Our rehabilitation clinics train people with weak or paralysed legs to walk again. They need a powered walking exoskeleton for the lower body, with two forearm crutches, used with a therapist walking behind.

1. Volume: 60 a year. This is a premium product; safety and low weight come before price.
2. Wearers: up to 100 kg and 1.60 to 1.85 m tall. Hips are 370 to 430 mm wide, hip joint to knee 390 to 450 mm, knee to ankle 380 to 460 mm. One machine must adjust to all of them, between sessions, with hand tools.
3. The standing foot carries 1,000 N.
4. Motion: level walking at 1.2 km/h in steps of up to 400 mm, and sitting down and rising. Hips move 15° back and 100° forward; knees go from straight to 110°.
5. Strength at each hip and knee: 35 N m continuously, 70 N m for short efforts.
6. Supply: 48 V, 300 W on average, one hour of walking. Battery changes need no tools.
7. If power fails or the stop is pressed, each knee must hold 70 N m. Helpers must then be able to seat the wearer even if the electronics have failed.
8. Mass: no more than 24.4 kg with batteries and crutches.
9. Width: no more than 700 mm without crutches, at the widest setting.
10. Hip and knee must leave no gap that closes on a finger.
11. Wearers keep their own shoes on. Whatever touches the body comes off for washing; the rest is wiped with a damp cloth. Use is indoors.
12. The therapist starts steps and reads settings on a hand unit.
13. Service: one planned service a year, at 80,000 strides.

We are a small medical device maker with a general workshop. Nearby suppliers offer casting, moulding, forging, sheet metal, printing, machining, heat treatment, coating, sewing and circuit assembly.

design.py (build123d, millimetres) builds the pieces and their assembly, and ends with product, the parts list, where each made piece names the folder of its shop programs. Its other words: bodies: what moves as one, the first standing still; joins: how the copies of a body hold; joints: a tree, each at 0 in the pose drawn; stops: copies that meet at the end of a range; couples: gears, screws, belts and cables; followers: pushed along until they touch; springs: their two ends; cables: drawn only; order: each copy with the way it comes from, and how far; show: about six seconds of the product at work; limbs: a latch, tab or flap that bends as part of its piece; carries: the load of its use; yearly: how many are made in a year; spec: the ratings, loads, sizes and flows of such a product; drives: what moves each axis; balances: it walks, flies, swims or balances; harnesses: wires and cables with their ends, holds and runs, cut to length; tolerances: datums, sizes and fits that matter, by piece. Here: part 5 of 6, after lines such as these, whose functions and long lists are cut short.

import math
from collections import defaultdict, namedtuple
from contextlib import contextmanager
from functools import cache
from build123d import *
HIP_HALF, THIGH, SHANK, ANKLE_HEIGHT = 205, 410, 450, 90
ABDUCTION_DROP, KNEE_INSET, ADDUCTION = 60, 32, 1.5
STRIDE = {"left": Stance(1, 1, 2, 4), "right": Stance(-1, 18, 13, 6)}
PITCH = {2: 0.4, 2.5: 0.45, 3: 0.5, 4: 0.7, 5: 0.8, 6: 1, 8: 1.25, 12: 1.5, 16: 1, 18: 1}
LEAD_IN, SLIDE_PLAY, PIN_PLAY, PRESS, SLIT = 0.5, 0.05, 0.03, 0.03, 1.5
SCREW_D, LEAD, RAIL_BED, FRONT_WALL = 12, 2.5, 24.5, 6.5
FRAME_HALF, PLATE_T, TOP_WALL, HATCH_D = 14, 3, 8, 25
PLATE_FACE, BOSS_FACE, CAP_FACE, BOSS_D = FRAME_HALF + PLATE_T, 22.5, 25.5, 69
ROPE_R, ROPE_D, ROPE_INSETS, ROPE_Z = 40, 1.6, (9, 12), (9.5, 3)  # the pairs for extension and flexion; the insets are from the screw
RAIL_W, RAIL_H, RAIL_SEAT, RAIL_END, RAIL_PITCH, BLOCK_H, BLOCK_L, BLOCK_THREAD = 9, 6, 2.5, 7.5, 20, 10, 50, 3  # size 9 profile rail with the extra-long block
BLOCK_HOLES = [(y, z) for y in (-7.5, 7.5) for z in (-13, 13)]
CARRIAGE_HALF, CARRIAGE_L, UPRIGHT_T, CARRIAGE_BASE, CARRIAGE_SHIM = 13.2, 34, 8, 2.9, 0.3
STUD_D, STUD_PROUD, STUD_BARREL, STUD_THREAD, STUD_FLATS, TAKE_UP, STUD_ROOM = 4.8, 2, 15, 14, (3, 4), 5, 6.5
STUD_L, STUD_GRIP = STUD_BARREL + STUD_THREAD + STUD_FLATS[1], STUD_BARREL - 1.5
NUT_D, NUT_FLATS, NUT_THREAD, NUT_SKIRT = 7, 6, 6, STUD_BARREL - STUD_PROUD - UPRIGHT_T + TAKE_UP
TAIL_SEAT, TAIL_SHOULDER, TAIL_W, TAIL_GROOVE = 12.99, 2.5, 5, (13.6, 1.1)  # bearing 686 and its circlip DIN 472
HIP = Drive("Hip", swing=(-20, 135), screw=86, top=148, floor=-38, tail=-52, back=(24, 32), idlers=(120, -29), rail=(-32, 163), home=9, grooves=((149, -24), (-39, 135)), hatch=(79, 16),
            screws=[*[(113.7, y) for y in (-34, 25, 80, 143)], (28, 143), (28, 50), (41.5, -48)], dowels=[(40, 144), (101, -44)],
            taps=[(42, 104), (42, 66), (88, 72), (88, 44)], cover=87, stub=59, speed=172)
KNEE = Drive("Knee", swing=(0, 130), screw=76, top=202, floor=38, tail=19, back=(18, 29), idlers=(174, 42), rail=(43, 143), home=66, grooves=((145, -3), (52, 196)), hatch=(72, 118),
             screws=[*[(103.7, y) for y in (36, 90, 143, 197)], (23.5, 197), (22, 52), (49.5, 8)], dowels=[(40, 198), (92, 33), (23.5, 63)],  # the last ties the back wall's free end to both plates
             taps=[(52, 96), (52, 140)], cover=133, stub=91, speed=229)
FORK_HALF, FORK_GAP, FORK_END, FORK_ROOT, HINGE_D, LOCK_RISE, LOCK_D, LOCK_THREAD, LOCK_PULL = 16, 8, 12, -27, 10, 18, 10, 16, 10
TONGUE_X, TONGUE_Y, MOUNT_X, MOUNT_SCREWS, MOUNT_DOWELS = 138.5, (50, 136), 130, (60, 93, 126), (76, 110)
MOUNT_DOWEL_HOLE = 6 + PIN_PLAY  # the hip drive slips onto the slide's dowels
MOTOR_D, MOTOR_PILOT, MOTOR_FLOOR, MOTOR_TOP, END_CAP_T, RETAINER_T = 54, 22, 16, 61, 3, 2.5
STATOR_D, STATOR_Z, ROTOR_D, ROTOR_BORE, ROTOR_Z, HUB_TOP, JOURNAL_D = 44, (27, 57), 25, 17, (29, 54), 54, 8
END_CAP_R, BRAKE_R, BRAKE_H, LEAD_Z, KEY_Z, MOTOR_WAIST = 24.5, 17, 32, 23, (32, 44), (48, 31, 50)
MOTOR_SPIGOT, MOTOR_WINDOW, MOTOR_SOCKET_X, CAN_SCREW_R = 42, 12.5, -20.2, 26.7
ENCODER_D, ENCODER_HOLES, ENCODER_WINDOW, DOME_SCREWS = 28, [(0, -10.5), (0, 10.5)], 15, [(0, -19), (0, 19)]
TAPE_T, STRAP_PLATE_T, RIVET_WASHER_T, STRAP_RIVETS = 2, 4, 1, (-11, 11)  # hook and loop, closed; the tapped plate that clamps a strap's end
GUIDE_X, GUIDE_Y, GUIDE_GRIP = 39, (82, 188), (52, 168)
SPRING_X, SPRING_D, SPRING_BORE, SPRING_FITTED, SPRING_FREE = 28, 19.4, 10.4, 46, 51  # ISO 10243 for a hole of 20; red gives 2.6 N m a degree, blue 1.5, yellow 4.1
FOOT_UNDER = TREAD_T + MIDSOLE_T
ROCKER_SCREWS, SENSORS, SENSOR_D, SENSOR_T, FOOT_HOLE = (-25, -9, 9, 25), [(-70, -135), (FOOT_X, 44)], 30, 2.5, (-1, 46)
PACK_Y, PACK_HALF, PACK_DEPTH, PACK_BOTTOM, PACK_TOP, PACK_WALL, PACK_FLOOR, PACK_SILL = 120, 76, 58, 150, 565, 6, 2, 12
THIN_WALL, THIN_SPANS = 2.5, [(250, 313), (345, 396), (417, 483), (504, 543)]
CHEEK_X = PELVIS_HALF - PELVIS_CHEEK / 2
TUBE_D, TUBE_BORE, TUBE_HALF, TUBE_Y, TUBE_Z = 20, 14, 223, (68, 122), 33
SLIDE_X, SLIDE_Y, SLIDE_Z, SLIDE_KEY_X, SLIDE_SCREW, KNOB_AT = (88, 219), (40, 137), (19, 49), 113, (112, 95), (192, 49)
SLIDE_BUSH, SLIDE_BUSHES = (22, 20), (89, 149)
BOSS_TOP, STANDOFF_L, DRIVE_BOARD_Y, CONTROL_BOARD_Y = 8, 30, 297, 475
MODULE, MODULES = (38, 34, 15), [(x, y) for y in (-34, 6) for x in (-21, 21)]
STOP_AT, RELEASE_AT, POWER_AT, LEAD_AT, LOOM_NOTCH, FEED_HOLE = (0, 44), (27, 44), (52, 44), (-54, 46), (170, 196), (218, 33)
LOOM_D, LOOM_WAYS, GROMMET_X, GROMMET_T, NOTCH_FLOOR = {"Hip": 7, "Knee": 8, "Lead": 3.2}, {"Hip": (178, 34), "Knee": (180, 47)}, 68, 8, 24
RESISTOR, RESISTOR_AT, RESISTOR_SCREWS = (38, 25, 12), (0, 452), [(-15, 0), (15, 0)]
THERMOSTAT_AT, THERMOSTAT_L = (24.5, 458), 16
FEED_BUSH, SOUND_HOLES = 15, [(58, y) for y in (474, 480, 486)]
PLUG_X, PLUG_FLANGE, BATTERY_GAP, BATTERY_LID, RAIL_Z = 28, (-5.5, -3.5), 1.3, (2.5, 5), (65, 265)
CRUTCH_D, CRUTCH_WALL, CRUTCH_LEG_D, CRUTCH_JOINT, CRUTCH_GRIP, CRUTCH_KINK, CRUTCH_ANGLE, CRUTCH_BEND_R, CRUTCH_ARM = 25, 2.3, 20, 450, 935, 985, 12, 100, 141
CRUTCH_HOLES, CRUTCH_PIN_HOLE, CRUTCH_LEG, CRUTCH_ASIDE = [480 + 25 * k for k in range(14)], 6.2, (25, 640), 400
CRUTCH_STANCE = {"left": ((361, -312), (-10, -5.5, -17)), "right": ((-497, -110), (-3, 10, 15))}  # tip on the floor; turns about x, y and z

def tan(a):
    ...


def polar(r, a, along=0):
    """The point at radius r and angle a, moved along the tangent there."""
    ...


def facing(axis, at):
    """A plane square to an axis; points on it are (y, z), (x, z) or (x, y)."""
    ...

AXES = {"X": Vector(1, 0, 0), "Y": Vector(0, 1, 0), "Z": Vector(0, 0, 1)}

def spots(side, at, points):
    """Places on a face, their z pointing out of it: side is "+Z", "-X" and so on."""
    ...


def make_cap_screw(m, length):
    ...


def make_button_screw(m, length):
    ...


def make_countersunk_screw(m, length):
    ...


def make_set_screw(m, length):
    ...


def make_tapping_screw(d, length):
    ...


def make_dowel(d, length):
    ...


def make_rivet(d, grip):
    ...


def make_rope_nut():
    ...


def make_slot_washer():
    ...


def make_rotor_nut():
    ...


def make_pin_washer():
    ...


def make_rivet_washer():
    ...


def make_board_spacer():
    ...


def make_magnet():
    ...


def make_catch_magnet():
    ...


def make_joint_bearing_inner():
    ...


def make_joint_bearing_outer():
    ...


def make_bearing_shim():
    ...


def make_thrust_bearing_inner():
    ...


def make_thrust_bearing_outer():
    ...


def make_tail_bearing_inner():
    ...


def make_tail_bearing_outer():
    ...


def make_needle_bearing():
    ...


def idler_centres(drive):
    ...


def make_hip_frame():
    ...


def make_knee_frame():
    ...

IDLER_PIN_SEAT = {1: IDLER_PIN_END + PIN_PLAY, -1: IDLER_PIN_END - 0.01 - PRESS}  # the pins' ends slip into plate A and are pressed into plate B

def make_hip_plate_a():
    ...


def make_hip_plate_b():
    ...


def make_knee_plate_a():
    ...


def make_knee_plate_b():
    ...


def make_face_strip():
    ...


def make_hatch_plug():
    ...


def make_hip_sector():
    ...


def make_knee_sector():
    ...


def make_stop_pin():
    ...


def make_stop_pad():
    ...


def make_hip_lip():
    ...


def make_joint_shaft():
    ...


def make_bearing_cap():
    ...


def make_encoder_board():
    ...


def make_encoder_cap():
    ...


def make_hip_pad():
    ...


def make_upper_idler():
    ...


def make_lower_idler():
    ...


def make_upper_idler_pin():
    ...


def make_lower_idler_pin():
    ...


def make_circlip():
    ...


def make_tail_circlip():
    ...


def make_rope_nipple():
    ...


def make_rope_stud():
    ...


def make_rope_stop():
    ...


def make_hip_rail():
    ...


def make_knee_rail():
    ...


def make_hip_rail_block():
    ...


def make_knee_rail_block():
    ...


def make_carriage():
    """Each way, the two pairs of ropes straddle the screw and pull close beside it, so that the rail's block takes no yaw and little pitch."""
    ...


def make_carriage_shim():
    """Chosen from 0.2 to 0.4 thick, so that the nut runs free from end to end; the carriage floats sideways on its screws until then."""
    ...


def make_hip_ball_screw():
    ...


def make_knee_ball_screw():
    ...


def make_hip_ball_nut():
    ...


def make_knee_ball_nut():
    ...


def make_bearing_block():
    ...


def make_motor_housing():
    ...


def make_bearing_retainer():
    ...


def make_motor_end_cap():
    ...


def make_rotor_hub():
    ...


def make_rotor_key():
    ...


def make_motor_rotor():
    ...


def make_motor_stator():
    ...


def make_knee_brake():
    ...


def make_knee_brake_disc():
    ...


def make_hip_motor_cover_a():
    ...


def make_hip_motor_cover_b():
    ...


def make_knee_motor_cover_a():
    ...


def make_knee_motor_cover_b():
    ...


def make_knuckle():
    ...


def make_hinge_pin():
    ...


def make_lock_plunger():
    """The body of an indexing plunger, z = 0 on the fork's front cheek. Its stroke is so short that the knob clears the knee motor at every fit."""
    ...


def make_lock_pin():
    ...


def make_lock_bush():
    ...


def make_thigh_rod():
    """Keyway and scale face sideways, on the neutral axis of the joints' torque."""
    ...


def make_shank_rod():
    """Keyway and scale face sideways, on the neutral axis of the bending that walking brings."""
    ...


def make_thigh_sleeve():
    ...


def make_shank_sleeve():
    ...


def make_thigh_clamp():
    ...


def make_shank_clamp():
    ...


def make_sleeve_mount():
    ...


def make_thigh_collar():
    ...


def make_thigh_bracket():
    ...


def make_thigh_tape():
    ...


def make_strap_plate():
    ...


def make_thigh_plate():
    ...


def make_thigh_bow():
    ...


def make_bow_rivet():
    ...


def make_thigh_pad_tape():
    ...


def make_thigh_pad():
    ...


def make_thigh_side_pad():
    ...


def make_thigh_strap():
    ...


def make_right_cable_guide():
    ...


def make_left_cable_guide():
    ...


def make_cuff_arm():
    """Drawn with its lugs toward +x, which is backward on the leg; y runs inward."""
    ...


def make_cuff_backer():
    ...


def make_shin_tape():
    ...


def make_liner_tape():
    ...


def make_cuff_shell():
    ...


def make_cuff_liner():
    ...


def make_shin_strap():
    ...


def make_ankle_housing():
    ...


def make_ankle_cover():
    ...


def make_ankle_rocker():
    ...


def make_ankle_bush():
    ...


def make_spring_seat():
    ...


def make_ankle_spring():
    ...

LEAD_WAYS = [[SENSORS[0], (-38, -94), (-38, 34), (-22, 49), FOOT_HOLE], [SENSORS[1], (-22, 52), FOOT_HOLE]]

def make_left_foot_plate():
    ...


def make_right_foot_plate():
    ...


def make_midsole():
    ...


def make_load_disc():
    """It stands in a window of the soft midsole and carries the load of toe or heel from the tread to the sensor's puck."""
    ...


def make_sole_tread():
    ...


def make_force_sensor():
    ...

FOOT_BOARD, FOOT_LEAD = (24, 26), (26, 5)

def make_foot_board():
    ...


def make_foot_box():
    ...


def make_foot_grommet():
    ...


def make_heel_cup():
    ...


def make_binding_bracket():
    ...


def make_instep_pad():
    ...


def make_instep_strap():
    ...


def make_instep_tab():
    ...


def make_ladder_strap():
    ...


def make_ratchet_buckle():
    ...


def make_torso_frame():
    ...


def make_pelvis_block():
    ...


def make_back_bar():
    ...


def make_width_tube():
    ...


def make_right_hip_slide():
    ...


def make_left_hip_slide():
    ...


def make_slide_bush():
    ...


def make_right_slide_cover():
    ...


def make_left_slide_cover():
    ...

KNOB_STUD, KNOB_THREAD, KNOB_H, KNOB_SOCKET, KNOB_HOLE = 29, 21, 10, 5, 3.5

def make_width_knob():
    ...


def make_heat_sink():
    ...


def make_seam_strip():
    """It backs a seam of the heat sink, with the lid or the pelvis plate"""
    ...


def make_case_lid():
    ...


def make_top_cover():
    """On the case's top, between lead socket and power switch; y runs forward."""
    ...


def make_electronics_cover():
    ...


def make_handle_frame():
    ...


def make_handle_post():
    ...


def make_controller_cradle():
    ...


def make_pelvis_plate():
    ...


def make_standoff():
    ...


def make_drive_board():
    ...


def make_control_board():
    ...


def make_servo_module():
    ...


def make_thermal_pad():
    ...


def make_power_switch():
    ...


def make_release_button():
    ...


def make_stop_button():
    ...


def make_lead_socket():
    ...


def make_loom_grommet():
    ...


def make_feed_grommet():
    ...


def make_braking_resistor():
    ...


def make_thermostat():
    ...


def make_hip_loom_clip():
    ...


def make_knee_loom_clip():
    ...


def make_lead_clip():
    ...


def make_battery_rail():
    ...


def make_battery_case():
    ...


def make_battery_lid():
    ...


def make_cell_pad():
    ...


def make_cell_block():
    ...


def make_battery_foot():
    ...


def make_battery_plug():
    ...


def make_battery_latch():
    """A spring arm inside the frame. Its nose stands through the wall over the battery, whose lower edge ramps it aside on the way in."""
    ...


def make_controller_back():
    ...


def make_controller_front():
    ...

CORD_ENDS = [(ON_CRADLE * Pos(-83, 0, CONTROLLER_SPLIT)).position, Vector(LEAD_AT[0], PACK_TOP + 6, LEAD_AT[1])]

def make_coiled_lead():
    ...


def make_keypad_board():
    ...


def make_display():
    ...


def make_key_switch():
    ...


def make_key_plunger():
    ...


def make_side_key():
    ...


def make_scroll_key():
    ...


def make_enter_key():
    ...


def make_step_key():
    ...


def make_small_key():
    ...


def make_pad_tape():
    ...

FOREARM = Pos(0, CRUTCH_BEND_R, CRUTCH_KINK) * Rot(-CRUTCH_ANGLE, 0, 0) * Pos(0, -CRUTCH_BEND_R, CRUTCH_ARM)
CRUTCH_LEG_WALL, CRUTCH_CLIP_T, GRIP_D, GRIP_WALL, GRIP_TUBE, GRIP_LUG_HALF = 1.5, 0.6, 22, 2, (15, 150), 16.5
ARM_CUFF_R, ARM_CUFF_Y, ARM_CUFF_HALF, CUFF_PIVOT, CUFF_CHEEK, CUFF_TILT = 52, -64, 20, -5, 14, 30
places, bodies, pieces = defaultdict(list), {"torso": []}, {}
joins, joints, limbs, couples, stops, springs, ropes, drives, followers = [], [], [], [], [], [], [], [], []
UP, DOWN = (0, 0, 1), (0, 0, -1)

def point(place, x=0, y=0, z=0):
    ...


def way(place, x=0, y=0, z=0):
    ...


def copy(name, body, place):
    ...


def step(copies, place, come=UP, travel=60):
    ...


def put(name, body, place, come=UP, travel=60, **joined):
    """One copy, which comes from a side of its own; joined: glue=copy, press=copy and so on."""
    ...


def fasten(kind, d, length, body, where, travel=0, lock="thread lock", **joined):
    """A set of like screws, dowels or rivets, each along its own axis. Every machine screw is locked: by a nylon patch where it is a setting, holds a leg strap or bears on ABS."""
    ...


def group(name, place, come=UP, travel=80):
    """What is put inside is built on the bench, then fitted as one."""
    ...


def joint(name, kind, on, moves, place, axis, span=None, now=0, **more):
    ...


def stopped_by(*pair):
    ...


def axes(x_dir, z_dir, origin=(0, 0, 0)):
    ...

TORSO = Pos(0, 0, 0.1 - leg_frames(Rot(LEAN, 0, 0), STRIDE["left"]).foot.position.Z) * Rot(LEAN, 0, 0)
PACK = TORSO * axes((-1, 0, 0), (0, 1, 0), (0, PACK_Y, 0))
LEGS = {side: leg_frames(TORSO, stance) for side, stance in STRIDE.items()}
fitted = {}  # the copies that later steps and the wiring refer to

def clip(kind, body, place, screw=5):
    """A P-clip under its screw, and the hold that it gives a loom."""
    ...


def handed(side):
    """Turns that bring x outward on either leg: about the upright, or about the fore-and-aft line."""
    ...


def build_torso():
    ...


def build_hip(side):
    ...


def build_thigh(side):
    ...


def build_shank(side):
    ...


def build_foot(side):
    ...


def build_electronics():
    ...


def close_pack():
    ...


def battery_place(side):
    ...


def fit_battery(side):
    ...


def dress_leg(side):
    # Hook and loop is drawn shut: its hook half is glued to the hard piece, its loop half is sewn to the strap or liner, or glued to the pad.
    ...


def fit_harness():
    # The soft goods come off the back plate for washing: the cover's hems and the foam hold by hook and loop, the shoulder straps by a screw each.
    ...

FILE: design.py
def build_crutch(side):
    ((x, y), lean), crutch, arm = CRUTCH_STANCE[side], f"{side} crutch", f"{side} forearm cuff"
    place = Pos(x, y, 23 * tan(math.hypot(*lean[:2]))) * Rot(*lean)
    grip, cuff = place * Pos(0, 0, CRUTCH_GRIP), place * FOREARM * Pos(0, 0, ARM_CUFF_HALF + 3)
    along_grip = grip * Rot(90, 0, 0)
    with group(crutch, place, (0, -1, 0)):
        shaft = put("Crutch shaft", crutch, place)
        lug = put("Grip lug", crutch, grip, DOWN, 510)
        fasten("Rivet", 4, 2 * GRIP_LUG_HALF, crutch, [grip * spots("+X", GRIP_LUG_HALF, [(0, 0)])[0]])
        tube = put("Grip tube", crutch, along_grip, glue=lug)
        put("Crutch grip", crutch, along_grip, UP, 120, glue=tube)
        put("Grip end", crutch, along_grip, glue=tube)
        cup = put("Cuff socket", crutch, cuff, glue=shaft)
        band = put("Forearm cuff", arm, cuff)
        fasten("Rivet", 4, 2 * CUFF_CHEEK, arm, [cuff * spots("+X", CUFF_CHEEK, [(0, CUFF_PIVOT)])[0]])
        round_arm = cuff * Pos(0, ARM_CUFF_Y) * handed(side)[1] * Rot(0, 180, 0)
        tapes = [put("Forearm tape", arm, round_arm * Rot(0, 0, a) * axes((0, -1, 0), (1, 0, 0), (ARM_CUFF_R, 0, 0)), UP, 10, glue=band) for a in (10, -140)]
        put("Forearm strap", arm, round_arm * Rot(0, 0, 10) * axes((0, -1, 0), (1, 0, 0), (ARM_CUFF_R + TAPE_T, 14, 0)), (0, 1, 0), sew=tapes)
        put("Crutch collar", crutch, place * Pos(0, 0, CRUTCH_JOINT), DOWN, glue=shaft)
        leg = put("Crutch leg", crutch, place, DOWN, 210)
        height = place * spots("-Y", 0, [(0, CRUTCH_HOLES[4])])[0]
        spring, pin = copy("Crutch clip", crutch, height), copy("Crutch pin", crutch, height)
        step([spring, pin], height)
        joins.extend([[spring, shaft, "clamp"], [pin, spring, "weld"]])
        put("Crutch tip", crutch, place, DOWN, press=leg)
    joint(crutch, "slide", "torso", crutch, Pos(x, y, 0), (STRIDE[side].sign, 0, 0), (0, CRUTCH_ASIDE), loose=True)
    joint(arm, "hinge", crutch, arm, cuff * Pos(0, 0, CUFF_PIVOT), (-1, 0, 0), (0, CUFF_TILT), holds_by="hand")
    stopped_by(band, cup)


PHASES, THERMISTOR, BRAKE_COIL, POWER_PINS = ["U", "V", "W"], ["NTC", "GND"], ["+48V_AUX", "BRAKE"], ["POWER", "GND", "FREE", "GND"]
ENCODER_PINS, FOOT_PINS, CONTROLLER_PINS = ["+5V", "GND", "PWM", "A", "B"], ["+5V", "GND", "TOE", "HEEL"], ["+5V", "GND", "CANH", "CANL"]
LINK_PINS = [*CONTROLLER_PINS, "RUN_A", "RUN_B", "VDUMP", "VBAT_L", "VBAT_R", "L_TOE", "L_HEEL", "R_TOE", "R_HEEL"]
STOP_PINS, THERMOSTAT_PINS, SOCKET_PINS = ["RUN", "STOP_A", "ARM_B", "COOL"], ["COOL", "STOP_B"], ["+5V_LEAD", *CONTROLLER_PINS[1:]]
SHARED_NETS, RESISTOR_PINS = ("+5V", "GND", "+48V_AUX"), ["+48V_DUMP", "DUMP"]
LOOM_SOCKETS = {("left", "Knee"): "J3", ("left", "Hip"): "J4", ("right", "Hip"): "J5", ("right", "Knee"): "J6"}


def loom_pins(side, kind):
    """For each pin of a loom's socket on the drive board: its net, and the far end's name, pin and net."""
    ends = {"rotor": ENCODER_PINS, "joint": ENCODER_PINS[:3], **({"brake": BRAKE_COIL, "foot": FOOT_PINS} if kind == "Knee" else {}), "motor": THERMISTOR + PHASES}
    leg, axis = side[0].upper(), side[0].upper() + kind[0]

    def on_board(net, end):
        if net == "+5V":
            return f"+5V_{leg}FOOT" if end == "foot" else f"+5V_{axis}"
        return net if net in SHARED_NETS else f"{leg}_{net}" if end == "foot" else f"{axis}_ANGLE" if end == "joint" else f"{axis}_{net}"
    return [(on_board(net, end), end, pin, net) for end, nets in ends.items() for pin, net in enumerate(nets, 1)]


harnesses = []
# The feedback cables are screened from the phases; their drain wires share the last pin of the loom's plug, which is grounded, and are left out
CABLES = {"rotor": ("0.05 screened", 2.4), "joint": ("0.05 screened", 2), "foot": ("0.05 screened", 2.2), "motor": ("0.14 twisted", 1.8), "brake": ("0.05 twisted", 1.5)}
SIGNAL, COLOURS = "AWG28 PTFE flex", {"+5V": "red", "GND": "black", "+48V_AUX": "orange", "U": "brown", "V": "blue", "W": "grey", "A": "green", "B": "yellow", "CANH": "yellow", "CANL": "green",
                                      "HEEL": "violet"}


def wire(net, start, end, far=None):
    far = far or net
    size, amps = ("AWG20 silicone", 4) if far in PHASES else (SIGNAL, 0.15 if far in (*SHARED_NETS, "BRAKE") else 0.01)
    return [net if far == net else f"{net}>{far}", start, end, f"{size} {COLOURS.get(far, 'white')}", amps]


def socket(board, ref="J1", **more):
    return {"board": board, "ref": ref, **more}


def leads(unit, place, at, out, row, pitch, by="lead"):
    return {"on": unit, "by": by, "at": point(place, *at), "out": way(place, *out), "row": way(place, *row), "pitch": pitch}


def plug_on(unit, by, place, at, out, row):
    return {"on": unit, "by": by, "at": point(place, *at), "out": way(place, *out), "row": way(place, *row)}


def held(place, at, along, **by):
    return {**by, "at": point(place, *at), "along": way(place, *along)}


def led(place, *points):
    return [point(place, *p) for p in points]


def braid(*via):
    return {"via": list(via), "cover": "braid"}


def loom(side, kind, ends, holds, runs):
    """From the drive board, out through the grommet, to one drive's motor and encoders. Every end is a plug, so a drive or a leg comes off without cutting."""
    s, name = STRIDE[side].sign, f"{side} {kind.lower()}"
    ends = {"board": socket("Drive board-1", LOOM_SOCKETS[side, kind], keyed="by its reach"), "rotor": socket(fitted[name, "motor encoder"], keyed="by its reach"),
            "joint": socket(fitted[name, "joint encoder"]), "motor": plug_on(fitted[name, "stator"], "Nano-Fit 2x3", fitted[name, "motor"], (MOTOR_SOCKET_X, 0, LEAD_Z), (-1, 0, 0), (0, 1, 0)), **ends}
    holds["grommet"] = held(PACK, (-s * GROMMET_X, *LOOM_WAYS[kind]), (1, 0, 0), by=fitted[side, "grommet"])
    wires, cores = [], defaultdict(list)
    for k, (net, end, pin, far) in enumerate(loom_pins(side, kind), 1):
        single = wire(net, f"board.{k}", f"{end}.{pin}", far)
        if far in PHASES:
            wires.append(single)
        else:
            cores[end].append([single[0], str(k), str(pin), COLOURS.get(far, "white"), single[-1]])
    cables = [{"kind": f"{len(inside)}x{CABLES[end][0]} PTFE flex robot cable", "d": CABLES[end][1], "from": "board", "to": end, "cores": inside} for end, inside in cores.items()]
    harnesses.append({"name": f"{name} loom".capitalize(), "after": fitted[side, "grommet"], "ends": ends, "holds": holds, "runs": runs, "wires": wires, "cables": cables})


def wire_leg(side):
    s, leg, unit = STRIDE[side].sign, LEGS[side], f"{side} hip unit"

    def outward(place, *points):
        return led(place, *[(s * x, y, z) for x, y, z in points])

    def hold(place, at, along, **by):
        return held(place, (s * at[0], *at[1:]), (s * along[0], *along[1:]), **by)

    def hip_clip(kind, face, k, toward):
        return clip(kind, unit, leg.hip * axes((0, *polar(1, toward)), (s * face, 0, 0), (s * face * PLATE_FACE, *HIP.taps[k])))

    hip_holds = {"rear": hip_clip("Hip", -1, 2, 90), "front": hip_clip("Hip", -1, 0, 180), "outer": hip_clip("Lead", 1, 0, 180), "lower": hip_clip("Lead", 1, 1, 180),
                 "fork": hold(leg.hip, (-21, 34, 138), UP)}
    knee_holds = {"rear": hip_clip("Knee", -1, 3, 90), "front": hip_clip("Knee", -1, 1, 285)}
    fitted[side, "grommet"] = put("Loom grommet", "torso", PACK * facing("X", -s * GROMMET_X).location, (0, 1, 0), 40, glue="Torso frame-1")
    motor = fitted[f"{side} hip", "motor"]
    loom(side, "Hip", {}, hip_holds, [
        ["board", 75, "grommet"], braid("grommet", 255, *outward(TORSO, (110, 160, 178), (144, 140, 170), (136, 108, 148), (130, 108, 104), (162, 112, 78)), "rear", 70, "front", 34.5, "fork"),
        ["fork", 60, *led(motor, (-38, 0, 20)), "motor"], ["fork", 112, *led(motor, (-31, s * 7, 30), (-31.5, 0, 62), (-22, 0, 69)), "rotor"],
        braid("fork", 108, *outward(leg.hip, (-13, 33, 157), (13, 33, 157), (21, 35, 135)), "outer", 40, "lower", 110, *outward(leg.hip, (23, 44, 22), (29, 38, 2)), "joint")])

    motor, sleeve, guide = fitted[f"{side} knee", "motor"], fitted[side, "thigh sleeve"], f"{side.title()} cable guide-1"
    knee_holds.update(grip=hold(leg.knee, (PLATE_FACE + 9, -GUIDE_GRIP[0], GUIDE_GRIP[1]), UP, by=guide, after=guide), fork=hold(leg.knee, (25, -51, 198), (-0.3, 0.2, 1)),
                      collar=fitted[side, "collar clip"], top=held(motor, (-31.5, 0, 62), UP),
                      thigh=hold(leg.knee, (KNEE_INSET, 16, 132), DOWN, tie=sleeve), knee=hold(leg.knee, (KNEE_INSET + 16, 0, 56), DOWN, tie=sleeve),
                      shin=hold(leg.shank, (14.5, 0, -90), DOWN, tie=fitted[side, "sleeve"]), calf=hold(leg.shank, (14.5, 0, -206), (0, 0.6, -1), tie=fitted[side, "sleeve"]),
                      ankle=fitted[side, "ankle clip"])
    knee_holds["heel"] = held(fitted[side, "box"], (0, *FOOT_LEAD), (0, 1, 0), by=put("Foot grommet", f"{side} foot", fitted[side, "box"], UP, 14))
    ends = {"brake": plug_on(fitted[f"{side} knee", "brake"], "JST PH 2", motor, (-21, 0, 84), (-1, 0, 0), (0, 1, 0)), "foot": socket(fitted[side, "board"])}
    loom(side, "Knee", ends, knee_holds, [
        ["board", 45, "grommet"],
        braid("grommet", 295, *outward(TORSO, (118, 176, 182), (160, 150, 178), (152, 108, 150), (140, 100, 84), (165, 112, 50)), "rear", 47, "front",
              255, *outward(leg.hip, (-20, -10, 48), (-14, -52, 10), (-8, -50, -50)), "collar",
              450, *outward(leg.knee, (25.5, -GUIDE_X, GUIDE_Y[1] + 12), (25.5, -GUIDE_X, GUIDE_Y[0]), (28, -52, 44), (30, -85, 38), (30, -100, 75), (27, -62, 135)), "grip", 30.6, "fork"),
        ["fork", 55, *led(motor, (-36, s * 10, 16)), "motor"], ["fork", 75, *led(motor, (-29, s * 12, 26)), "top", 28, "brake"], ["top", 65, *led(motor, (-28, 0, 94), (-18, 0, 101)), "rotor"],
        braid("fork", 150, *outward(leg.knee, (14, -38, 209), (0, -20, 208), (2, 0, 185), (14, 20, 158)), "thigh", 88, *outward(leg.knee, (47, 15, 85)), "knee",
              160, *outward(leg.knee, (42, 0, -10)), "shin", 120, "calf", 278, *outward(leg.shank, (15, 55, -250), (16, 90, -300), (17, 58, -365)), "ankle",
              153, *outward(leg.foot, (8, 88, 72), (0, 118, 42)), "heel"), ["heel", 11.6, "foot"],
        braid("knee", 110, *outward(leg.knee, (47, -18, 36), (33, -37, 12), (28, -27, 0)), "joint")])

    ends, runs, wires = {}, [], []
    for zone, ref, length, sensor, way_out in zip(("TOE", "HEEL"), ("J2", "J3"), (226, 77), fitted[side, "sensors"], LEAD_WAYS):
        centre, *corners = [Vector(s * x, y, FOOT_UNDER + SENSOR_T / 2) for x, y in way_out]
        out = (corners[0] - centre).normalized()
        ends.update({zone: leads(sensor, leg.foot, centre + out * SENSOR_D / 2, out, out.cross(AXES["Z"]), 1.2), ref: socket(fitted[side, "board"], ref, keyed="by colour")})
        runs.append({"via": [zone, length, *led(leg.foot, *corners[:-1], corners[-1] + (-4 * s, -2, 0), corners[-1] + (0, -3, 6)), ref], "dressed": True})
        wires += [wire(net, f"{zone}.{pin}", f"{ref}.{pin}") for pin, net in enumerate(("+5V", f"{zone}_IN"), 1)]
    harnesses.append({"name": f"{side.title()} sole leads", "after": fitted[side, "board"], "ends": ends, "runs": runs, "wires": wires})


def jumper(name, after_copy, nets, start, end, *via):
    harnesses.append({"name": name, "after": after_copy, "ends": {"a": start, "b": end}, "runs": [["a", *via, "b"]],
                      "wires": [wire(net, f"a.{pin}", f"b.{pin}") for pin, net in enumerate(nets, 1)]})

def wire_pack():
    control = "Control board-1"
    harnesses.append({"name": "Board link", "after": control, "ends": {"a": socket("Drive board-1", "J7"), "b": socket(control)}, "runs": [["a", 70, "b"]],
                      "cables": [{"kind": f"{len(LINK_PINS)}x0.08 flex cable", "d": 3.8, "from": "a", "to": "b",
                                  "cores": [[net, str(pin), str(pin), COLOURS.get(net, "white"), 0.4 if net in SHARED_NETS else 0.01] for pin, net in enumerate(LINK_PINS, 1)]}]})
    jumper("Stop lead", control, STOP_PINS, socket(control, "J3"), leads("Stop button-1", PACK, (STOP_AT[0], PACK_TOP - 24, STOP_AT[1]), (0, -1, 0), (1, 0, 0), 3, "solder"), 40)
    jumper("Thermostat lead", "Thermostat-1", THERMOSTAT_PINS, socket(control, "J4", after=control),
           leads("Thermostat-1", PACK * Pos(*THERMOSTAT_AT, BOSS_TOP), (0, -THERMOSTAT_L, 2.8), (0, -1, 0), (1, 0, 0), 5), 75)
    buttons = {"power": ("Power switch-1", *POWER_AT), "release": ("Release button-1", *RELEASE_AT), "stop": ("Stop button-1", STOP_AT[0], STOP_AT[1] + 4)}
    harnesses.append({"name": "Power lead", "after": control, "runs": [["a", 88, "wall", 62, "fork", 24, "power"], ["fork", 42, "release"], ["fork", 68, "stop"]],
                      "ends": {"a": socket("Drive board-1", "J8"),
                               **{end: leads(unit, PACK, (x, PACK_TOP - 24, z), (0, -1, 0), (1, 0, 0), 6, "solder") for end, (unit, x, z) in buttons.items()}},
                      "holds": {"wall": held(PACK, (PACK_HALF - THIN_WALL - 1.2, 458, 47), (0, 1, 0), by="tape", on="Torso frame-1"), "fork": held(PACK, (57, 516, 48), (-0.6, 1, 0))},
                      "wires": [wire("POWER", "a.1", "power.1"), wire("GND", "a.2", "power.2"), ["FREE", "a.3", "release.1", f"{SIGNAL} orange", 0.3],
                                ["FREE_HELD", "release.2", "stop.1", f"{SIGNAL} orange", 0.3], ["GND", "a.4", "stop.2", f"{SIGNAL} black", 0.3]]})
    jumper("Socket lead", control, SOCKET_PINS, socket(control, "J2"), leads("Lead socket-1", PACK, (LEAD_AT[0], PACK_TOP - 8, LEAD_AT[1]), (0, -1, 0), (1, 0, 0), 1), 58)
    jumper("Keypad tails", "Coiled lead-1", CONTROLLER_PINS, socket("Keypad board-1"), leads("Coiled lead-1", PACK, CORD_ENDS[0], (1, 0, 0), (0, 1, -1), 1), 28)
    for (side, stance), ref in zip(STRIDE.items(), ("J1", "J2")):
        s, plus = -stance.sign, f"BAT_{side[0].upper()}"
        harnesses.append({"name": f"{side.title()} battery feed", "after": fitted[side, "dock"],  # soldered to the plug before that is screwed down
                          "ends": {"plug": leads(fitted[side, "plug"], battery_place(side), (PLUG_X - 2, 0, -8), (-0.6, 0, -0.8), (0, 1, 0), 6, "solder"),
                                   "board": socket("Drive board-1", ref, after="@drive board", keyed="either battery may feed either inlet")},
                          "holds": {k: held(PACK, (s * 60, y, PACK_FLOOR + 3), (0, 1, 0), by="tape", on="Torso frame-1", after="Lead socket-1") for k, y in (("low", 280), ("high", 360))},
                          "runs": [["plug", 108, *led(PACK, (s * 84, *FEED_HOLE), (s * 68, *FEED_HOLE), (s * 59, 232, 22)), "low", 85, "high",
                                    110, *led(PACK, (s * 54, 405, 14), (s * 40, 408, 38)), "board"]],
                          "wires": [["GND", "plug.1", "board.1", "AWG16 silicone black", 7], [plus, "plug.2", "board.2", "AWG16 silicone red", 7]]})
    harnesses.append({"name": "Resistor lead", "after": "Braking resistor-1", "runs": [["a", 105, "b"]],
                      "ends": {"a": socket("Drive board-1", "J9", after="@drive board"),
                               "b": leads("Braking resistor-1", PACK, (RESISTOR_AT[0], RESISTOR_AT[1] - RESISTOR[1] / 2, BOSS_TOP + 8), (0, -1, 0), (1, 0, 0), 4)},
                      "wires": [[net, f"a.{pin}", f"b.{pin}", "AWG18 silicone white", 1] for pin, net in enumerate(RESISTOR_PINS, 1)]})


# ================================================================ the whole robot
build_torso()
for side in STRIDE:
    for build in (build_hip, build_thigh, build_shank, build_foot):
        build(side)
build_electronics()
for side in STRIDE:
    wire_leg(side)
    dress_leg(side)
    fit_battery(side)
wire_pack()
close_pack()
fit_harness()
for side in STRIDE:
    build_crutch(side)


def copies(name, piece):
    return [place * piece for place in places[name]]


# ================================================================ what each piece is
ANODISED, BLACK, CLOTH = "#1c1c1f anodised", "#222225 plastic", "#151517 plastic"
MADE = [
    ("aluminium 7075-T6", ANODISED, "Hip frame, Knee frame, Hip plate A, Hip plate B, Knee plate A, Knee plate B, Hip sector, Knee sector, Carriage, "
     "Knuckle, Thigh rod, Shank rod, Thigh sleeve, Shank sleeve, Thigh clamp, Shank clamp, Sleeve mount, Thigh collar, Cuff arm, Ankle housing, Ankle cover, Ankle rocker, "
     "Left foot plate, Right foot plate, Width tube, Left hip slide, Right hip slide, Thigh bracket, Thigh plate, Thigh bow, Cuff backer, Back plate, Strap plate"),
    ("aluminium 7075-T6", "aluminium", "Joint shaft, Bearing block, Rotor hub, Spring seat, Load disc"),
    ("aluminium 6061-T6", ANODISED, "Torso frame, Pelvis block, Back bar, Heat sink, Handle frame, Handle post, Battery rail, Motor housing, Motor end cap, Bearing cap, "
     "Crutch shaft, Crutch leg, Crutch collar, Grip lug, Grip tube"),
    ("aluminium 5052-H32", ANODISED, "Case lid, Seam strip, Binding bracket"),
    ("aluminium 5052-H32", "#3d3c38 anodised", "Pelvis plate, Face strip"),
    ("stainless steel 303", "blackened steel", "Width knob"),
    ("alloy steel 42CrMo4", "blackened steel", "Hinge pin, Upper idler, Lower idler"),
    ("stainless steel 304", "stainless steel", "Bearing retainer, Carriage shim"),
    ("bearing steel 100Cr6", "steel", "Upper idler pin, Lower idler pin"),
    ("phosphor bronze", "bronze", "Ankle bush"),
    ("foam", "#3a3c3e rubber", "Back pad, Midsole, Cell pad"),
    ("ABS", BLACK, "Cuff shell"),
    ("PA12", BLACK, "Hip motor cover A, Hip motor cover B, Knee motor cover A, Knee motor cover B, Encoder cap, Left cable guide, Right cable guide, Foot box, Heel cup, "
     "Top cover, Electronics cover, Controller cradle, Battery case, Battery lid, Battery foot, Battery latch, Controller back, Controller front, Grip end, Cuff socket, Forearm cuff"),
    ("PA12", "#3a3940 plastic", "Left slide cover, Right slide cover"),
    ("PA12", "#e59a3c plastic", "Side key"),
    ("PA12", "#9a9c9a plastic", "Scroll key, Small key"),
    ("PA12", "#1f9d5c plastic", "Enter key"),
    ("PA12", "#eed81e plastic", "Step key"),
    ("rubber NR", "#c0281e rubber", "Sole tread"),
    ("rubber NR", "#55585a rubber", "Stop pad, Loom grommet"),
    ("rubber NR", "black rubber", "Hip lip"),
    ("silicone", "#8fa3b5 rubber", "Thermal pad"),
    ("fabric", CLOTH, "Hip pad, Thigh pad, Thigh side pad, Thigh strap, Cuff liner, Shin strap, Instep pad, Instep tab, Instep strap, Pad cover, Lumbar pad, Sacral pad, Lower flap, Abdominal wrap, "
     "Flank pad, Left shoulder strap, Right shoulder strap"),
    ("fabric", "#26262a plastic", "Side webbing, Ring strap, Cinch strap, Left arm webbing, Right arm webbing, Left chest strap, Right chest strap, Chest strap tail, Adjuster loop, Forearm strap, "
     "Lifter strap, Ring tab, Wrap binding"),
    ("fabric", "#c8202c plastic", "Left strap cord, Right strap cord"),
    ("FR4", "green", "Drive board, Control board, Encoder board, Foot board, Keypad board"),
]
for material, finish, names in MADE:
    for name in names.split(", "):
        pieces[name] = {"folder": name.lower().replace(" ", "_"), "material": material, "finish": finish}


def thread(d, start, end, male=False, pitch=None):
    return {"male": male, "d": d, "pitch": pitch or PITCH[d], "from": list(start), "to": list(end)}


def buy(name, what, grams, material="steel", finish=None, threads=(), **more):
    pieces[name] = {"bought": what, "material": material, "finish": finish or material, "grams": grams, **({"threads": list(threads)} if threads else {}), **more}


pieces["Adjuster loop"]["flexible"] = True
pieces["Width knob"]["threads"] = [thread(6, (0, 0, -KNOB_STUD), (0, 0, KNOB_THREAD - KNOB_STUD), True)]
for side, stance in STRIDE.items():
    pieces[f"{side.title()} hip slide"]["threads"] = [thread(6, *[(-stance.sign * KNOB_AT[0], KNOB_AT[1], z) for z in (TUBE_Z - SLIT / 2, SLIDE_Z[0])])]
for name, what in {"Slot washer": "ISO7089 M6", "Rotor nut, thread lock": "ISO4035 M8x0.75", "Catch magnet": "MAGNET 6x2.5",
                   "Tail bearing inner": "BEARING 686", "Tail bearing outer": "BEARING 686"}.items():
    pieces[name] = {"bought": what}
for part, joint_grams, thrust_grams in (("inner", 13, 4), ("outer", 20, 8)):
    buy(f"Joint bearing {part}", "sealed deep groove ball bearing 6808-2RS, 40 x 52 x 7", joint_grams)
    buy(f"Thrust bearing {part}", "angular contact ball bearing 708, 8 x 22 x 7, of a matched pair", thrust_grams)
for drive in (HIP, KNEE):
    ball_screw_set, rail_set = f"ball screw 12 x {LEAD} with nut and wipers, ends machined for the {drive.name.lower()}", f"profile rail MLL9, {drive.rail[1]} long, with extra-long block"
    buy(f"{drive.name} ball screw", ball_screw_set, 170, threads=[thread(8, (0, 0, HUB_TOP - 2), (0, 0, HUB_TOP + 4.5), True, 0.75)])
    buy(f"{drive.name} ball nut", ball_screw_set, 38, threads=[thread(18, (0, 0, 0), (0, 0, -UPRIGHT_T), True)])
    buy(f"{drive.name} rail", rail_set, round(0.35 * drive.rail[1]))
    buy(f"{drive.name} rail block", rail_set, 34, threads=[thread(3, (x, y, BLOCK_H), (x, y, BLOCK_H - BLOCK_THREAD)) for x, y in BLOCK_HOLES])
MOTOR = "frameless brushless motor 44 x 30, 48 V 250 W, 0.45 N m rated, 1 N m peak, with winding thermistor"
BRAKE = "spring-applied brake 48 V 6 W, 1 N m"
buy("Motor stator", MOTOR, 175, "electrical steel", "copper")
buy("Motor rotor", MOTOR, 48)
buy("Knee brake", BRAKE, 190, threads=[thread(2, (x, y, BRAKE_H), (x, y, BRAKE_H - 5)) for x, y in ENCODER_HOLES])
buy("Knee brake disc", BRAKE, 20)
buy("Magnet", "encoder magnet 6 x 2.5, magnetised across its diameter", 0.5)
buy("Needle bearing", "full complement drawn cup needle bearing HN1210, 12 x 16 x 10, greased, 13 kN static", 5)
buy("Bearing shim", "shim ring 46 x 51.8, chosen from 0.3 to 0.7 thick to take up the end play", 1.7)
buy("Circlip", "circlip DIN 471 12 x 1", 0.5, "spring steel", "blackened steel", flexible=True)
buy("Stop pin", "hardened dowel pin ISO 8734 5 x 12", 1.8)
buy("Hatch plug", f"blanking plug for a hole of {HATCH_D} mm", 0.6, "TPU", BLACK)
buy("Slide bush", "polymer plain bush 20 x 22 x 20, dry running", 2, "PA6", "#55585a plastic")
buy("Rotor key", "parallel key DIN 6885 2 x 2 x 12", 0.4)
buy("Rope stud", f"swaged M4 stud for two {ROPE_D} mm wire ropes, barrel {STUD_D} x {STUD_BARREL}, with flats", 3.3, "stainless steel", threads=[thread(4, (0, 0, -STUD_BARREL), (0, 0, -STUD_L), True)])
buy("Rope nut", f"M4 sleeve nut for a swaged stud, skirt {NUT_D} x {NUT_SKIRT}, {NUT_FLATS} across flats, with nylon patch", 2.5, "stainless steel", threads=[thread(4, (0, 0, NUT_SKIRT), (0, 0, NUT_SKIRT + NUT_THREAD))])
buy("Tail circlip", "circlip DIN 472 13 x 1", 0.4, "spring steel", "blackened steel", flexible=True)
buy("Plate washer", "washer ISO 7093 M3", 0.35, "stainless steel")
buy("Rope stop", f"swaged duplex stop sleeve for two {ROPE_D} mm wire ropes", 1, "stainless steel")
buy("Rope nipple", f"swaged barrel nipple for two {ROPE_D} mm wire ropes", 3, "stainless steel")
buy("Ankle spring", f"die spring ISO 10243 red, 20 x {SPRING_FREE}, free length {SPRING_FREE}, 94 N/mm", 46, "spring steel", "#b5261e paint")
buy("Pin washer", "washer ISO 7093 M5", 1.4, "stainless steel")
PLUNGER = "sprung indexing plunger M16 x 1, hardened and ground pin 10 mm, stroke 10, with knob"
buy("Lock plunger", PLUNGER, 13, "stainless steel", threads=[thread(LOCK_THREAD, (0, 0, 0), (0, 0, 0.1 + FORK_GAP - FORK_HALF), True)])
buy("Lock pin", PLUNGER, 21, "stainless steel")
buy("Lock bush", "hardened and ground ring IR 10 x 14 x 13", 7.4)
for name, width, grams in (("Thigh tape", 38, 3), ("Thigh pad tape", 25, 3), ("Pad tape", 25, 1), ("Shin tape", 50, 4), ("Liner tape", 25, 3), ("Wing tape", 38, 5), ("Side tape", 50, 2), ("Cinch tape", 25, 0.5), ("Forearm tape", 38, 1)):
    buy(name, f"hook and loop tape {width} mm, both halves, cut to length", grams, "fabric", "#303033 plastic")
buy("Bow rivet", "countersunk rivet DIN 661 4 x 16", 1.3, set=True)
buy("Rivet washer", "washer ISO 7093 M4", 0.8, "stainless steel")
buy("Board spacer", "nylon spacer 2.2 x 4.5 x 2", 0.1, "PA6", "white plastic")
buy("Standoff", "hexagon standoff M3 x 30, male and female", 2, "aluminium", threads=[thread(3, (0, 0, 0), (0, 0, -6), True), thread(3, (0, 0, STANDOFF_L), (0, 0, STANDOFF_L - 9))])
buy("Force sensor", "force sensing resistor 30 mm, 1500 N, with load puck", 3, "PET", BLACK)
buy("Servo module", "servo drive module 48 V, 10 A and 20 A peak, CANopen", 32, "aluminium", threads=[thread(3, (0, 0, MODULE[2] + 1.6), (0, 0, MODULE[2] - 5))])
buy("Braking resistor", "thick-film braking resistor 3.3 ohm, for pulses of 1 kJ, SOT-227 base, with leads", 30, "aluminium", BLACK)
buy("Thermostat", "bimetal thermostat, opens at 60 C, gold contacts, TO-220, with leads", 3, "PPS", BLACK)
buy("Stop button", "latching stop button 16 mm, two normally closed direct-opening contacts and a normally open one", 18, "PA6", "#c0281e plastic", [thread(16, (0, 0, 0), (0, 0, -12), True)])
buy("Power switch", "latching push switch 16 mm, flat head, 60 V DC", 14, "stainless steel", threads=[thread(16, (0, 0, 0), (0, 0, -12), True)])
buy("Release button", "momentary push switch 16 mm, flat head, normally open, 60 V DC 1 A", 14, "stainless steel", threads=[thread(16, (0, 0, 0), (0, 0, -12), True)])
buy("Lead socket", "panel socket M12, 4 poles, with wires", 12, "brass", "chrome", [thread(12, (0, 0, 0), (0, 0, -8), True)])
buy("Cell block", "lithium-ion battery 13S2P 48 V 5 Ah, 30 A peak, with protection board, fuse, thermistor and keyed blind-mate socket", 1250, "PVC", "#2a5caa plastic")
buy("Battery plug", "blind-mate panel plug, 2 poles, 30 A, keyed, floating on its flange", 8, "PA6", BLACK)
buy("Coiled lead", "coiled PUR lead, 4 x 0.14 screened, with a moulded M12 plug", 70, "TPU", BLACK)
for kind, d in LOOM_D.items():
    buy("Lead clip" if kind == "Lead" else f"{kind} loom clip", f"nylon P-clip {d} mm", 0.6, "PA6", BLACK)
buy("Feed grommet", f"open grommet for a hole of {FEED_BUSH} mm", 0.4, "PA6", BLACK)
buy("Foot grommet", "slit strain relief grommet for a 3 mm cable and a notch of 6 mm", 0.3, "rubber", "black rubber")
buy("Display", "LCD module 20 x 4, 3.3 V, I2C", 28, "glass", "#a9bf9c plastic")
for name in ("Key switch", "Key plunger"):
    buy(name, "tactile switch 6 x 6 x 7, 3.4 N", 0.2, "PA6", BLACK)
buy("Ratchet buckle", "ratchet buckle for a 20 mm strap", 22, "aluminium")
buy("Ladder strap", "toothed strap 20 mm for a ratchet buckle", 8, "TPU", BLACK)
buy("D ring", "welded D-ring 32 mm", 8, "stainless steel")
buy("Chest buckle", "side-release buckle 20 mm", 7, "acetal (POM)", BLACK)
buy("Strap buckle", "socket half of a side-release buckle 20 mm, sew-on", 3, "acetal (POM)", "#3a3940 plastic")
buy("Strap adjuster", "ladder lock 25 mm", 4, "acetal (POM)", BLACK)
buy("Crutch tip", "rubber crutch ferrule for 20 mm tube", 95, "rubber", "#303032 rubber")
buy("Crutch grip", "rubber hand grip for 22 mm tube", 45, "rubber", "black rubber")
HEIGHT_CLIP = "spring clip for 25 mm tube with a 6 mm height pin welded in"
buy("Crutch clip", HEIGHT_CLIP, 2.5, "stainless steel", flexible=True)
buy("Crutch pin", HEIGHT_CLIP, 7, "stainless steel")


def located(*groups):
    """Bores that must line up with another piece's: (diameter, how near their places, the points on their axes)."""
    return {"general": "ISO 2768-mK", "features": [{"at": list(at), "d": d, "size": "H7", "position": near} for d, near, holes in groups for at in holes]}


def screw_line(drive):
    return (MOTOR_PILOT, 0.025, [(drive.screw, drive.top - TOP_WALL / 2, 0)]), (TAIL_SEAT, 0.025, [(drive.screw, drive.floor - 5, 0)])


TOLERANCES = {
    "Hip frame": located((MOUNT_DOWEL_HOLE, 0.025, [(MOUNT_X, y, 0) for y in MOUNT_DOWELS]), *screw_line(HIP)),
    "Knee frame": located(*screw_line(KNEE)),
    **{f"{drive.name} plate {letter}": located((IDLER_PIN_SEAT[hand], 0.03, [(x, y, hand * (FRAME_HALF + PLATE_T / 2)) for x, y in idler_centres(drive)]))
       for drive in (HIP, KNEE) for letter, hand in (("A", 1), ("B", -1))},
    "together": [["Torso frame", "Pelvis block"], ["Thigh bracket", "Thigh plate"], ["Ankle housing", "Ankle cover"],  # their dowel holes are reamed through both
                 ["Hip sector", "Knuckle"]],  # the lock is bored through both, with the knuckle on its stop
    "Pelvis block": located((TUBE_D, 0.03, [(s * CHEEK_X - 5, y, TUBE_Z) for s in (-1, 1) for y in TUBE_Y])),
    **{f"{side.title()} hip slide": located((6, 0.025, [(-stance.sign * (HIP_HALF - FRAME_HALF - 5), y, MOUNT_X - PACK_Y) for y in MOUNT_DOWELS]),
                                           *[(d, 0.03, [(-stance.sign * sum(SLIDE_X) / 2, y, TUBE_Z)]) for y, d in zip(TUBE_Y, (TUBE_D, SLIDE_BUSH[0]))])
       for side, stance in STRIDE.items()},
}


def gait(left, right, seconds):
    return {"move": {f"{side} {name}": angle - getattr(STRIDE[side], name) for side, pose in (("left", left), ("right", right)) for name, angle in zip(("hip", "knee"), pose)},
            "seconds": seconds}


if __name__ == "__main__":
    assembly = Compound(children=[
        *copies("Torso frame", make_torso_frame()),  # Torso frame
        *copies("Pelvis block", make_pelvis_block()),  # Pelvis block
        *copies("Dowel 6x20", make_dowel(6, 20)),  # Dowel 6x20
        *copies("Width tube", make_width_tube()),  # Width tube
        *copies("Set screw M6x12, thread lock", make_set_screw(6, 12)),  # Set screw M6x12, thread lock
        *copies("Cap screw M6x25, thread lock", make_cap_screw(6, 25)),  # Cap screw M6x25, thread lock
        *copies("Left hip slide", make_left_hip_slide()),  # Left hip slide
        *copies("Slide bush", make_slide_bush()),  # Slide bush
        *copies("Set screw M5x8, thread lock", make_set_screw(5, 8)),  # Set screw M5x8, thread lock
        *copies("Width knob", make_width_knob()),  # Width knob
        *copies("Dowel 6x24", make_dowel(6, 24)),  # Dowel 6x24
        *copies("Hip frame", make_hip_frame()),  # Hip frame
        *copies("Hip rail", make_hip_rail()),  # Hip rail
        *copies("Hip rail block", make_hip_rail_block()),  # Hip rail block
        *copies("Cap screw M3x8, thread lock", make_cap_screw(3, 8)),  # Cap screw M3x8, thread lock
        *copies("Carriage shim", make_carriage_shim()),  # Carriage shim
        *copies("Carriage", make_carriage()),  # Carriage
        *copies("Button screw M3x6, thread lock", make_button_screw(3, 6)),  # Button screw M3x6, thread lock
        *copies("Rope nut", make_rope_nut()),  # Rope nut
        *copies("Rope stud", make_rope_stud()),  # Rope stud
        *copies("Rope stop", make_rope_stop()),  # Rope stop
        *copies("Hip ball screw", make_hip_ball_screw()),  # Hip ball screw
        *copies("Hip ball nut", make_hip_ball_nut()),  # Hip ball nut
        *copies("Set screw M3x4, thread lock", make_set_screw(3, 4)),  # Set screw M3x4, thread lock
        *copies("Tail bearing inner", make_tail_bearing_inner()),  # Tail bearing inner
        *copies("Tail bearing outer", make_tail_bearing_outer()),  # Tail bearing outer
        *copies("Tail circlip", make_tail_circlip()),  # Tail circlip
        *copies("Bearing block", make_bearing_block()),  # Bearing block
        *copies("Thrust bearing inner", make_thrust_bearing_inner()),  # Thrust bearing inner
        *copies("Thrust bearing outer", make_thrust_bearing_outer()),  # Thrust bearing outer
        *copies("Bearing retainer", make_bearing_retainer()),  # Bearing retainer
        *copies("Cap screw M4x25, thread lock", make_cap_screw(4, 25)),  # Cap screw M4x25, thread lock
        *copies("Rotor key", make_rotor_key()),  # Rotor key
        *copies("Rotor hub", make_rotor_hub()),  # Rotor hub
        *copies("Motor rotor", make_motor_rotor()),  # Motor rotor
        *copies("Rotor nut, thread lock", make_rotor_nut()),  # Rotor nut, thread lock
        *copies("Motor housing", make_motor_housing()),  # Motor housing
        *copies("Motor stator", make_motor_stator()),  # Motor stator
        *copies("Countersunk screw M3x10, thread lock", make_countersunk_screw(3, 10)),  # Countersunk screw M3x10, thread lock
        *copies("Motor end cap", make_motor_end_cap()),  # Motor end cap
        *copies("Cap screw M2.5x8, thread lock", make_cap_screw(2.5, 8)),  # Cap screw M2.5x8, thread lock
        *copies("Magnet", make_magnet()),  # Magnet
        *copies("Encoder board", make_encoder_board()),  # Encoder board
        *copies("Cap screw M2x5, thread lock", make_cap_screw(2, 5)),  # Cap screw M2x5, thread lock
        *copies("Stop pad", make_stop_pad()),  # Stop pad
        *copies("Dowel 4x35", make_dowel(4, 35)),  # Dowel 4x35
        *copies("Hip plate B", make_hip_plate_b()),  # Hip plate B
        *copies("Stop pin", make_stop_pin()),  # Stop pin
        *copies("Upper idler pin", make_upper_idler_pin()),  # Upper idler pin
        *copies("Lower idler pin", make_lower_idler_pin()),  # Lower idler pin
        *copies("Button screw M3x8, thread lock", make_button_screw(3, 8)),  # Button screw M3x8, thread lock
        *copies("Circlip", make_circlip()),  # Circlip
        *copies("Upper idler", make_upper_idler()),  # Upper idler
        *copies("Needle bearing", make_needle_bearing()),  # Needle bearing
        *copies("Lower idler", make_lower_idler()),  # Lower idler
        *copies("Hip sector", make_hip_sector()),  # Hip sector
        *copies("Joint shaft", make_joint_shaft()),  # Joint shaft
        *copies("Rope nipple", make_rope_nipple()),  # Rope nipple
        *copies("Hip plate A", make_hip_plate_a()),  # Hip plate A
        *copies("Joint bearing inner", make_joint_bearing_inner()),  # Joint bearing inner
        *copies("Joint bearing outer", make_joint_bearing_outer()),  # Joint bearing outer
        *copies("Bearing shim", make_bearing_shim()),  # Bearing shim
        *copies("Bearing cap", make_bearing_cap()),  # Bearing cap
        *copies("Hatch plug", make_hatch_plug()),  # Hatch plug
        *copies("Cap screw M8x35, thread lock", make_cap_screw(8, 35)),  # Cap screw M8x35, thread lock
        *copies("Knuckle", make_knuckle()),  # Knuckle
        *copies("Lock bush", make_lock_bush()),  # Lock bush
        *copies("Hinge pin", make_hinge_pin()),  # Hinge pin
        *copies("Pin washer", make_pin_washer()),  # Pin washer
        *copies("Button screw M5x10, thread lock", make_button_screw(5, 10)),  # Button screw M5x10, thread lock
        *copies("Lock plunger", make_lock_plunger()),  # Lock plunger
        *copies("Lock pin", make_lock_pin()),  # Lock pin
        *copies("Dowel 5x20", make_dowel(5, 20)),  # Dowel 5x20
        *copies("Thigh rod", make_thigh_rod()),  # Thigh rod
        *copies("Thigh collar", make_thigh_collar()),  # Thigh collar
        *copies("Cap screw M5x14, nylon patch", make_cap_screw(5, 14)),  # Cap screw M5x14, nylon patch
        *copies("Knee loom clip", make_knee_loom_clip()),  # Knee loom clip
        *copies("Set screw M5x12, thread lock", make_set_screw(5, 12)),  # Set screw M5x12, thread lock
        *copies("Knee frame", make_knee_frame()),  # Knee frame
        *copies("Knee rail", make_knee_rail()),  # Knee rail
        *copies("Knee rail block", make_knee_rail_block()),  # Knee rail block
        *copies("Knee ball screw", make_knee_ball_screw()),  # Knee ball screw
        *copies("Knee ball nut", make_knee_ball_nut()),  # Knee ball nut
        *copies("Knee brake", make_knee_brake()),  # Knee brake
        *copies("Knee brake disc", make_knee_brake_disc()),  # Knee brake disc
        *copies("Cap screw M3x30, thread lock", make_cap_screw(3, 30)),  # Cap screw M3x30, thread lock
        *copies("Knee plate B", make_knee_plate_b()),  # Knee plate B
        *copies("Knee sector", make_knee_sector()),  # Knee sector
        *copies("Knee plate A", make_knee_plate_a()),  # Knee plate A
        *copies("Sleeve mount", make_sleeve_mount()),  # Sleeve mount
        *copies("Cap screw M5x20, thread lock", make_cap_screw(5, 20)),  # Cap screw M5x20, thread lock
        *copies("Thigh sleeve", make_thigh_sleeve()),  # Thigh sleeve
        *copies("Set screw M5x5, thread lock", make_set_screw(5, 5)),  # Set screw M5x5, thread lock
        *copies("Thigh clamp", make_thigh_clamp()),  # Thigh clamp
        *copies("Shank sleeve", make_shank_sleeve()),  # Shank sleeve
        *copies("Cuff arm", make_cuff_arm()),  # Cuff arm
        *copies("Shank clamp", make_shank_clamp()),  # Shank clamp
        *copies("Ankle housing", make_ankle_housing()),  # Ankle housing
        *copies("Shank rod", make_shank_rod()),  # Shank rod
        *copies("Dowel 5x30", make_dowel(5, 30)),  # Dowel 5x30
        *copies("Ankle rocker", make_ankle_rocker()),  # Ankle rocker
        *copies("Ankle bush", make_ankle_bush()),  # Ankle bush
        *copies("Dowel 8x16", make_dowel(8, 16)),  # Dowel 8x16
        *copies("Ankle spring", make_ankle_spring()),  # Ankle spring
        *copies("Spring seat", make_spring_seat()),  # Spring seat
        *copies("Set screw M8x20, nylon patch", make_set_screw(8, 20)),  # Set screw M8x20, nylon patch
        *copies("Ankle cover", make_ankle_cover()),  # Ankle cover
        *copies("Lead clip", make_lead_clip()),  # Lead clip
        *copies("Button screw M3x10, thread lock", make_button_screw(3, 10)),  # Button screw M3x10, thread lock
        *copies("Left foot plate", make_left_foot_plate()),  # Left foot plate
        *copies("Countersunk screw M5x16, thread lock", make_countersunk_screw(5, 16)),  # Countersunk screw M5x16, thread lock
        *copies("Force sensor", make_force_sensor()),  # Force sensor
        *copies("Board spacer", make_board_spacer()),  # Board spacer
        *copies("Foot board", make_foot_board()),  # Foot board
        *copies("Cap screw M2x8, thread lock", make_cap_screw(2, 8)),  # Cap screw M2x8, thread lock
        *copies("Heel cup", make_heel_cup()),  # Heel cup
        *copies("Button screw M4x10, thread lock", make_button_screw(4, 10)),  # Button screw M4x10, thread lock
        *copies("Binding bracket", make_binding_bracket()),  # Binding bracket
        *copies("Button screw M4x8, thread lock", make_button_screw(4, 8)),  # Button screw M4x8, thread lock
        *copies("Instep pad", make_instep_pad()),  # Instep pad
        *copies("Instep strap", make_instep_strap()),  # Instep strap
        *copies("Ratchet buckle", make_ratchet_buckle()),  # Ratchet buckle
        *copies("Rivet 4x9", make_rivet(4, 9)),  # Rivet 4x9
        *copies("Instep tab", make_instep_tab()),  # Instep tab
        *copies("Ladder strap", make_ladder_strap()),  # Ladder strap
        *copies("Rivet washer", make_rivet_washer()),  # Rivet washer
        *copies("Rivet 4x10.5", make_rivet(4, 10.5)),  # Rivet 4x10.5
        *copies("Midsole", make_midsole()),  # Midsole
        *copies("Sole tread", make_sole_tread()),  # Sole tread
        *copies("Load disc", make_load_disc()),  # Load disc
        *copies("Right hip slide", make_right_hip_slide()),  # Right hip slide
        *copies("Right foot plate", make_right_foot_plate()),  # Right foot plate
        *copies("Feed grommet", make_feed_grommet()),  # Feed grommet
        *copies("Battery rail", make_battery_rail()),  # Battery rail
        *copies("Countersunk screw M4x12, thread lock", make_countersunk_screw(4, 12)),  # Countersunk screw M4x12, thread lock
        *copies("Battery foot", make_battery_foot()),  # Battery foot
        *copies("Battery plug", make_battery_plug()),  # Battery plug
        *copies("Tapping screw 2.9x9.5", make_tapping_screw(2.9, 9.5)),  # Tapping screw 2.9x9.5
        *copies("Battery latch", make_battery_latch()),  # Battery latch
        *copies("Braking resistor", make_braking_resistor()),  # Braking resistor
        *copies("Thermostat", make_thermostat()),  # Thermostat
        *copies("Standoff", make_standoff()),  # Standoff
        *copies("Stop button", make_stop_button()),  # Stop button
        *copies("Release button", make_release_button()),  # Release button
        *copies("Power switch", make_power_switch()),  # Power switch
        *copies("Lead socket", make_lead_socket()),  # Lead socket
        *copies("Top cover", make_top_cover()),  # Top cover
        *copies("Drive board", make_drive_board()),  # Drive board
        *copies("Servo module", make_servo_module()),  # Servo module
        *copies("Thermal pad", make_thermal_pad()),  # Thermal pad
        *copies("Control board", make_control_board()),  # Control board
        *copies("Hip loom clip", make_hip_loom_clip()),  # Hip loom clip
        *copies("Button screw M3x5, thread lock", make_button_screw(3, 5)),  # Button screw M3x5, thread lock

        *copies("Loom grommet", make_loom_grommet()),  # Loom grommet
        *copies("Foot grommet", make_foot_grommet()),  # Foot grommet
        *copies("Foot box", make_foot_box()),  # Foot box
        *copies("Face strip", make_face_strip()),  # Face strip
        *copies("Left slide cover", make_left_slide_cover()),  # Left slide cover
        *copies("Hip motor cover A", make_hip_motor_cover_a()),  # Hip motor cover A
        *copies("Hip motor cover B", make_hip_motor_cover_b()),  # Hip motor cover B
        *copies("Encoder cap", make_encoder_cap()),  # Encoder cap
        *copies("Knee motor cover A", make_knee_motor_cover_a()),  # Knee motor cover A
        *copies("Knee motor cover B", make_knee_motor_cover_b()),  # Knee motor cover B
        *copies("Hip lip", make_hip_lip()),  # Hip lip
        *copies("Pad tape", make_pad_tape()),  # Pad tape
        *copies("Hip pad", make_hip_pad()),  # Hip pad
        *copies("Left cable guide", make_left_cable_guide()),  # Left cable guide
        *copies("Thigh bracket", make_thigh_bracket()),  # Thigh bracket
        *copies("Dowel 4x12", make_dowel(4, 12)),  # Dowel 4x12
        *copies("Thigh plate", make_thigh_plate()),  # Thigh plate
        *copies("Thigh bow", make_thigh_bow()),  # Thigh bow
        *copies("Bow rivet", make_bow_rivet()),  # Bow rivet
        *copies("Thigh tape", make_thigh_tape()),  # Thigh tape
        *copies("Thigh strap", make_thigh_strap()),  # Thigh strap
        *copies("Strap plate", make_strap_plate()),  # Strap plate
        *copies("Thigh pad tape", make_thigh_pad_tape()),  # Thigh pad tape
        *copies("Thigh pad", make_thigh_pad()),  # Thigh pad
        *copies("Thigh side pad", make_thigh_side_pad()),  # Thigh side pad
        *copies("Slot washer", make_slot_washer()),  # Slot washer
        *copies("Cap screw M6x20, nylon patch", make_cap_screw(6, 20)),  # Cap screw M6x20, nylon patch
        *copies("Cuff shell", make_cuff_shell()),  # Cuff shell
        *copies("Cuff backer", make_cuff_backer()),  # Cuff backer
        *copies("Countersunk screw M4x16, nylon patch", make_countersunk_screw(4, 16)),  # Countersunk screw M4x16, nylon patch
        *copies("Shin tape", make_shin_tape()),  # Shin tape
        *copies("Shin strap", make_shin_strap()),  # Shin strap
        *copies("Button screw M4x10, nylon patch", make_button_screw(4, 10)),  # Button screw M4x10, nylon patch
        *copies("Liner tape", make_liner_tape()),  # Liner tape
        *copies("Cuff liner", make_cuff_liner()),  # Cuff liner
        *copies("Battery case", make_battery_case()),  # Battery case
        *copies("Cell block", make_cell_block()),  # Cell block
        *copies("Cell pad", make_cell_pad()),  # Cell pad
        *copies("Battery lid", make_battery_lid()),  # Battery lid
        *copies("Right slide cover", make_right_slide_cover()),  # Right slide cover
        *copies("Right cable guide", make_right_cable_guide()),  # Right cable guide
        *copies("Heat sink", make_heat_sink()),  # Heat sink
        *copies("Seam strip", make_seam_strip()),  # Seam strip
        *copies("Case lid", make_case_lid()),  # Case lid
        *copies("Handle post", make_handle_post()),  # Handle post
        *copies("Button screw M5x12, thread lock", make_button_screw(5, 12)),  # Button screw M5x12, thread lock
        *copies("Electronics cover", make_electronics_cover()),  # Electronics cover
        *copies("Handle frame", make_handle_frame()),  # Handle frame
        *copies("Controller cradle", make_controller_cradle()),  # Controller cradle
        *copies("Catch magnet", make_catch_magnet()),  # Catch magnet
        *copies("Pelvis plate", make_pelvis_plate()),  # Pelvis plate
        *copies("Controller back", make_controller_back()),  # Controller back
        *copies("Keypad board", make_keypad_board()),  # Keypad board
        *copies("Display", make_display()),  # Display
        *copies("Key switch", make_key_switch()),  # Key switch
        *copies("Key plunger", make_key_plunger()),  # Key plunger
        *copies("Side key", make_side_key()),  # Side key
        *copies("Scroll key", make_scroll_key()),  # Scroll key
        *copies("Enter key", make_enter_key()),  # Enter key
        *copies("Small key", make_small_key()),  # Small key
        *copies("Step key", make_step_key()),  # Step key
        *copies("Coiled lead", make_coiled_lead()),  # Coiled lead
        *copies("Controller front", make_controller_front()),  # Controller front
        *copies("Tapping screw 2.9x13", make_tapping_screw(2.9, 13)),  # Tapping screw 2.9x13
        *copies("Back bar", make_back_bar()),  # Back bar
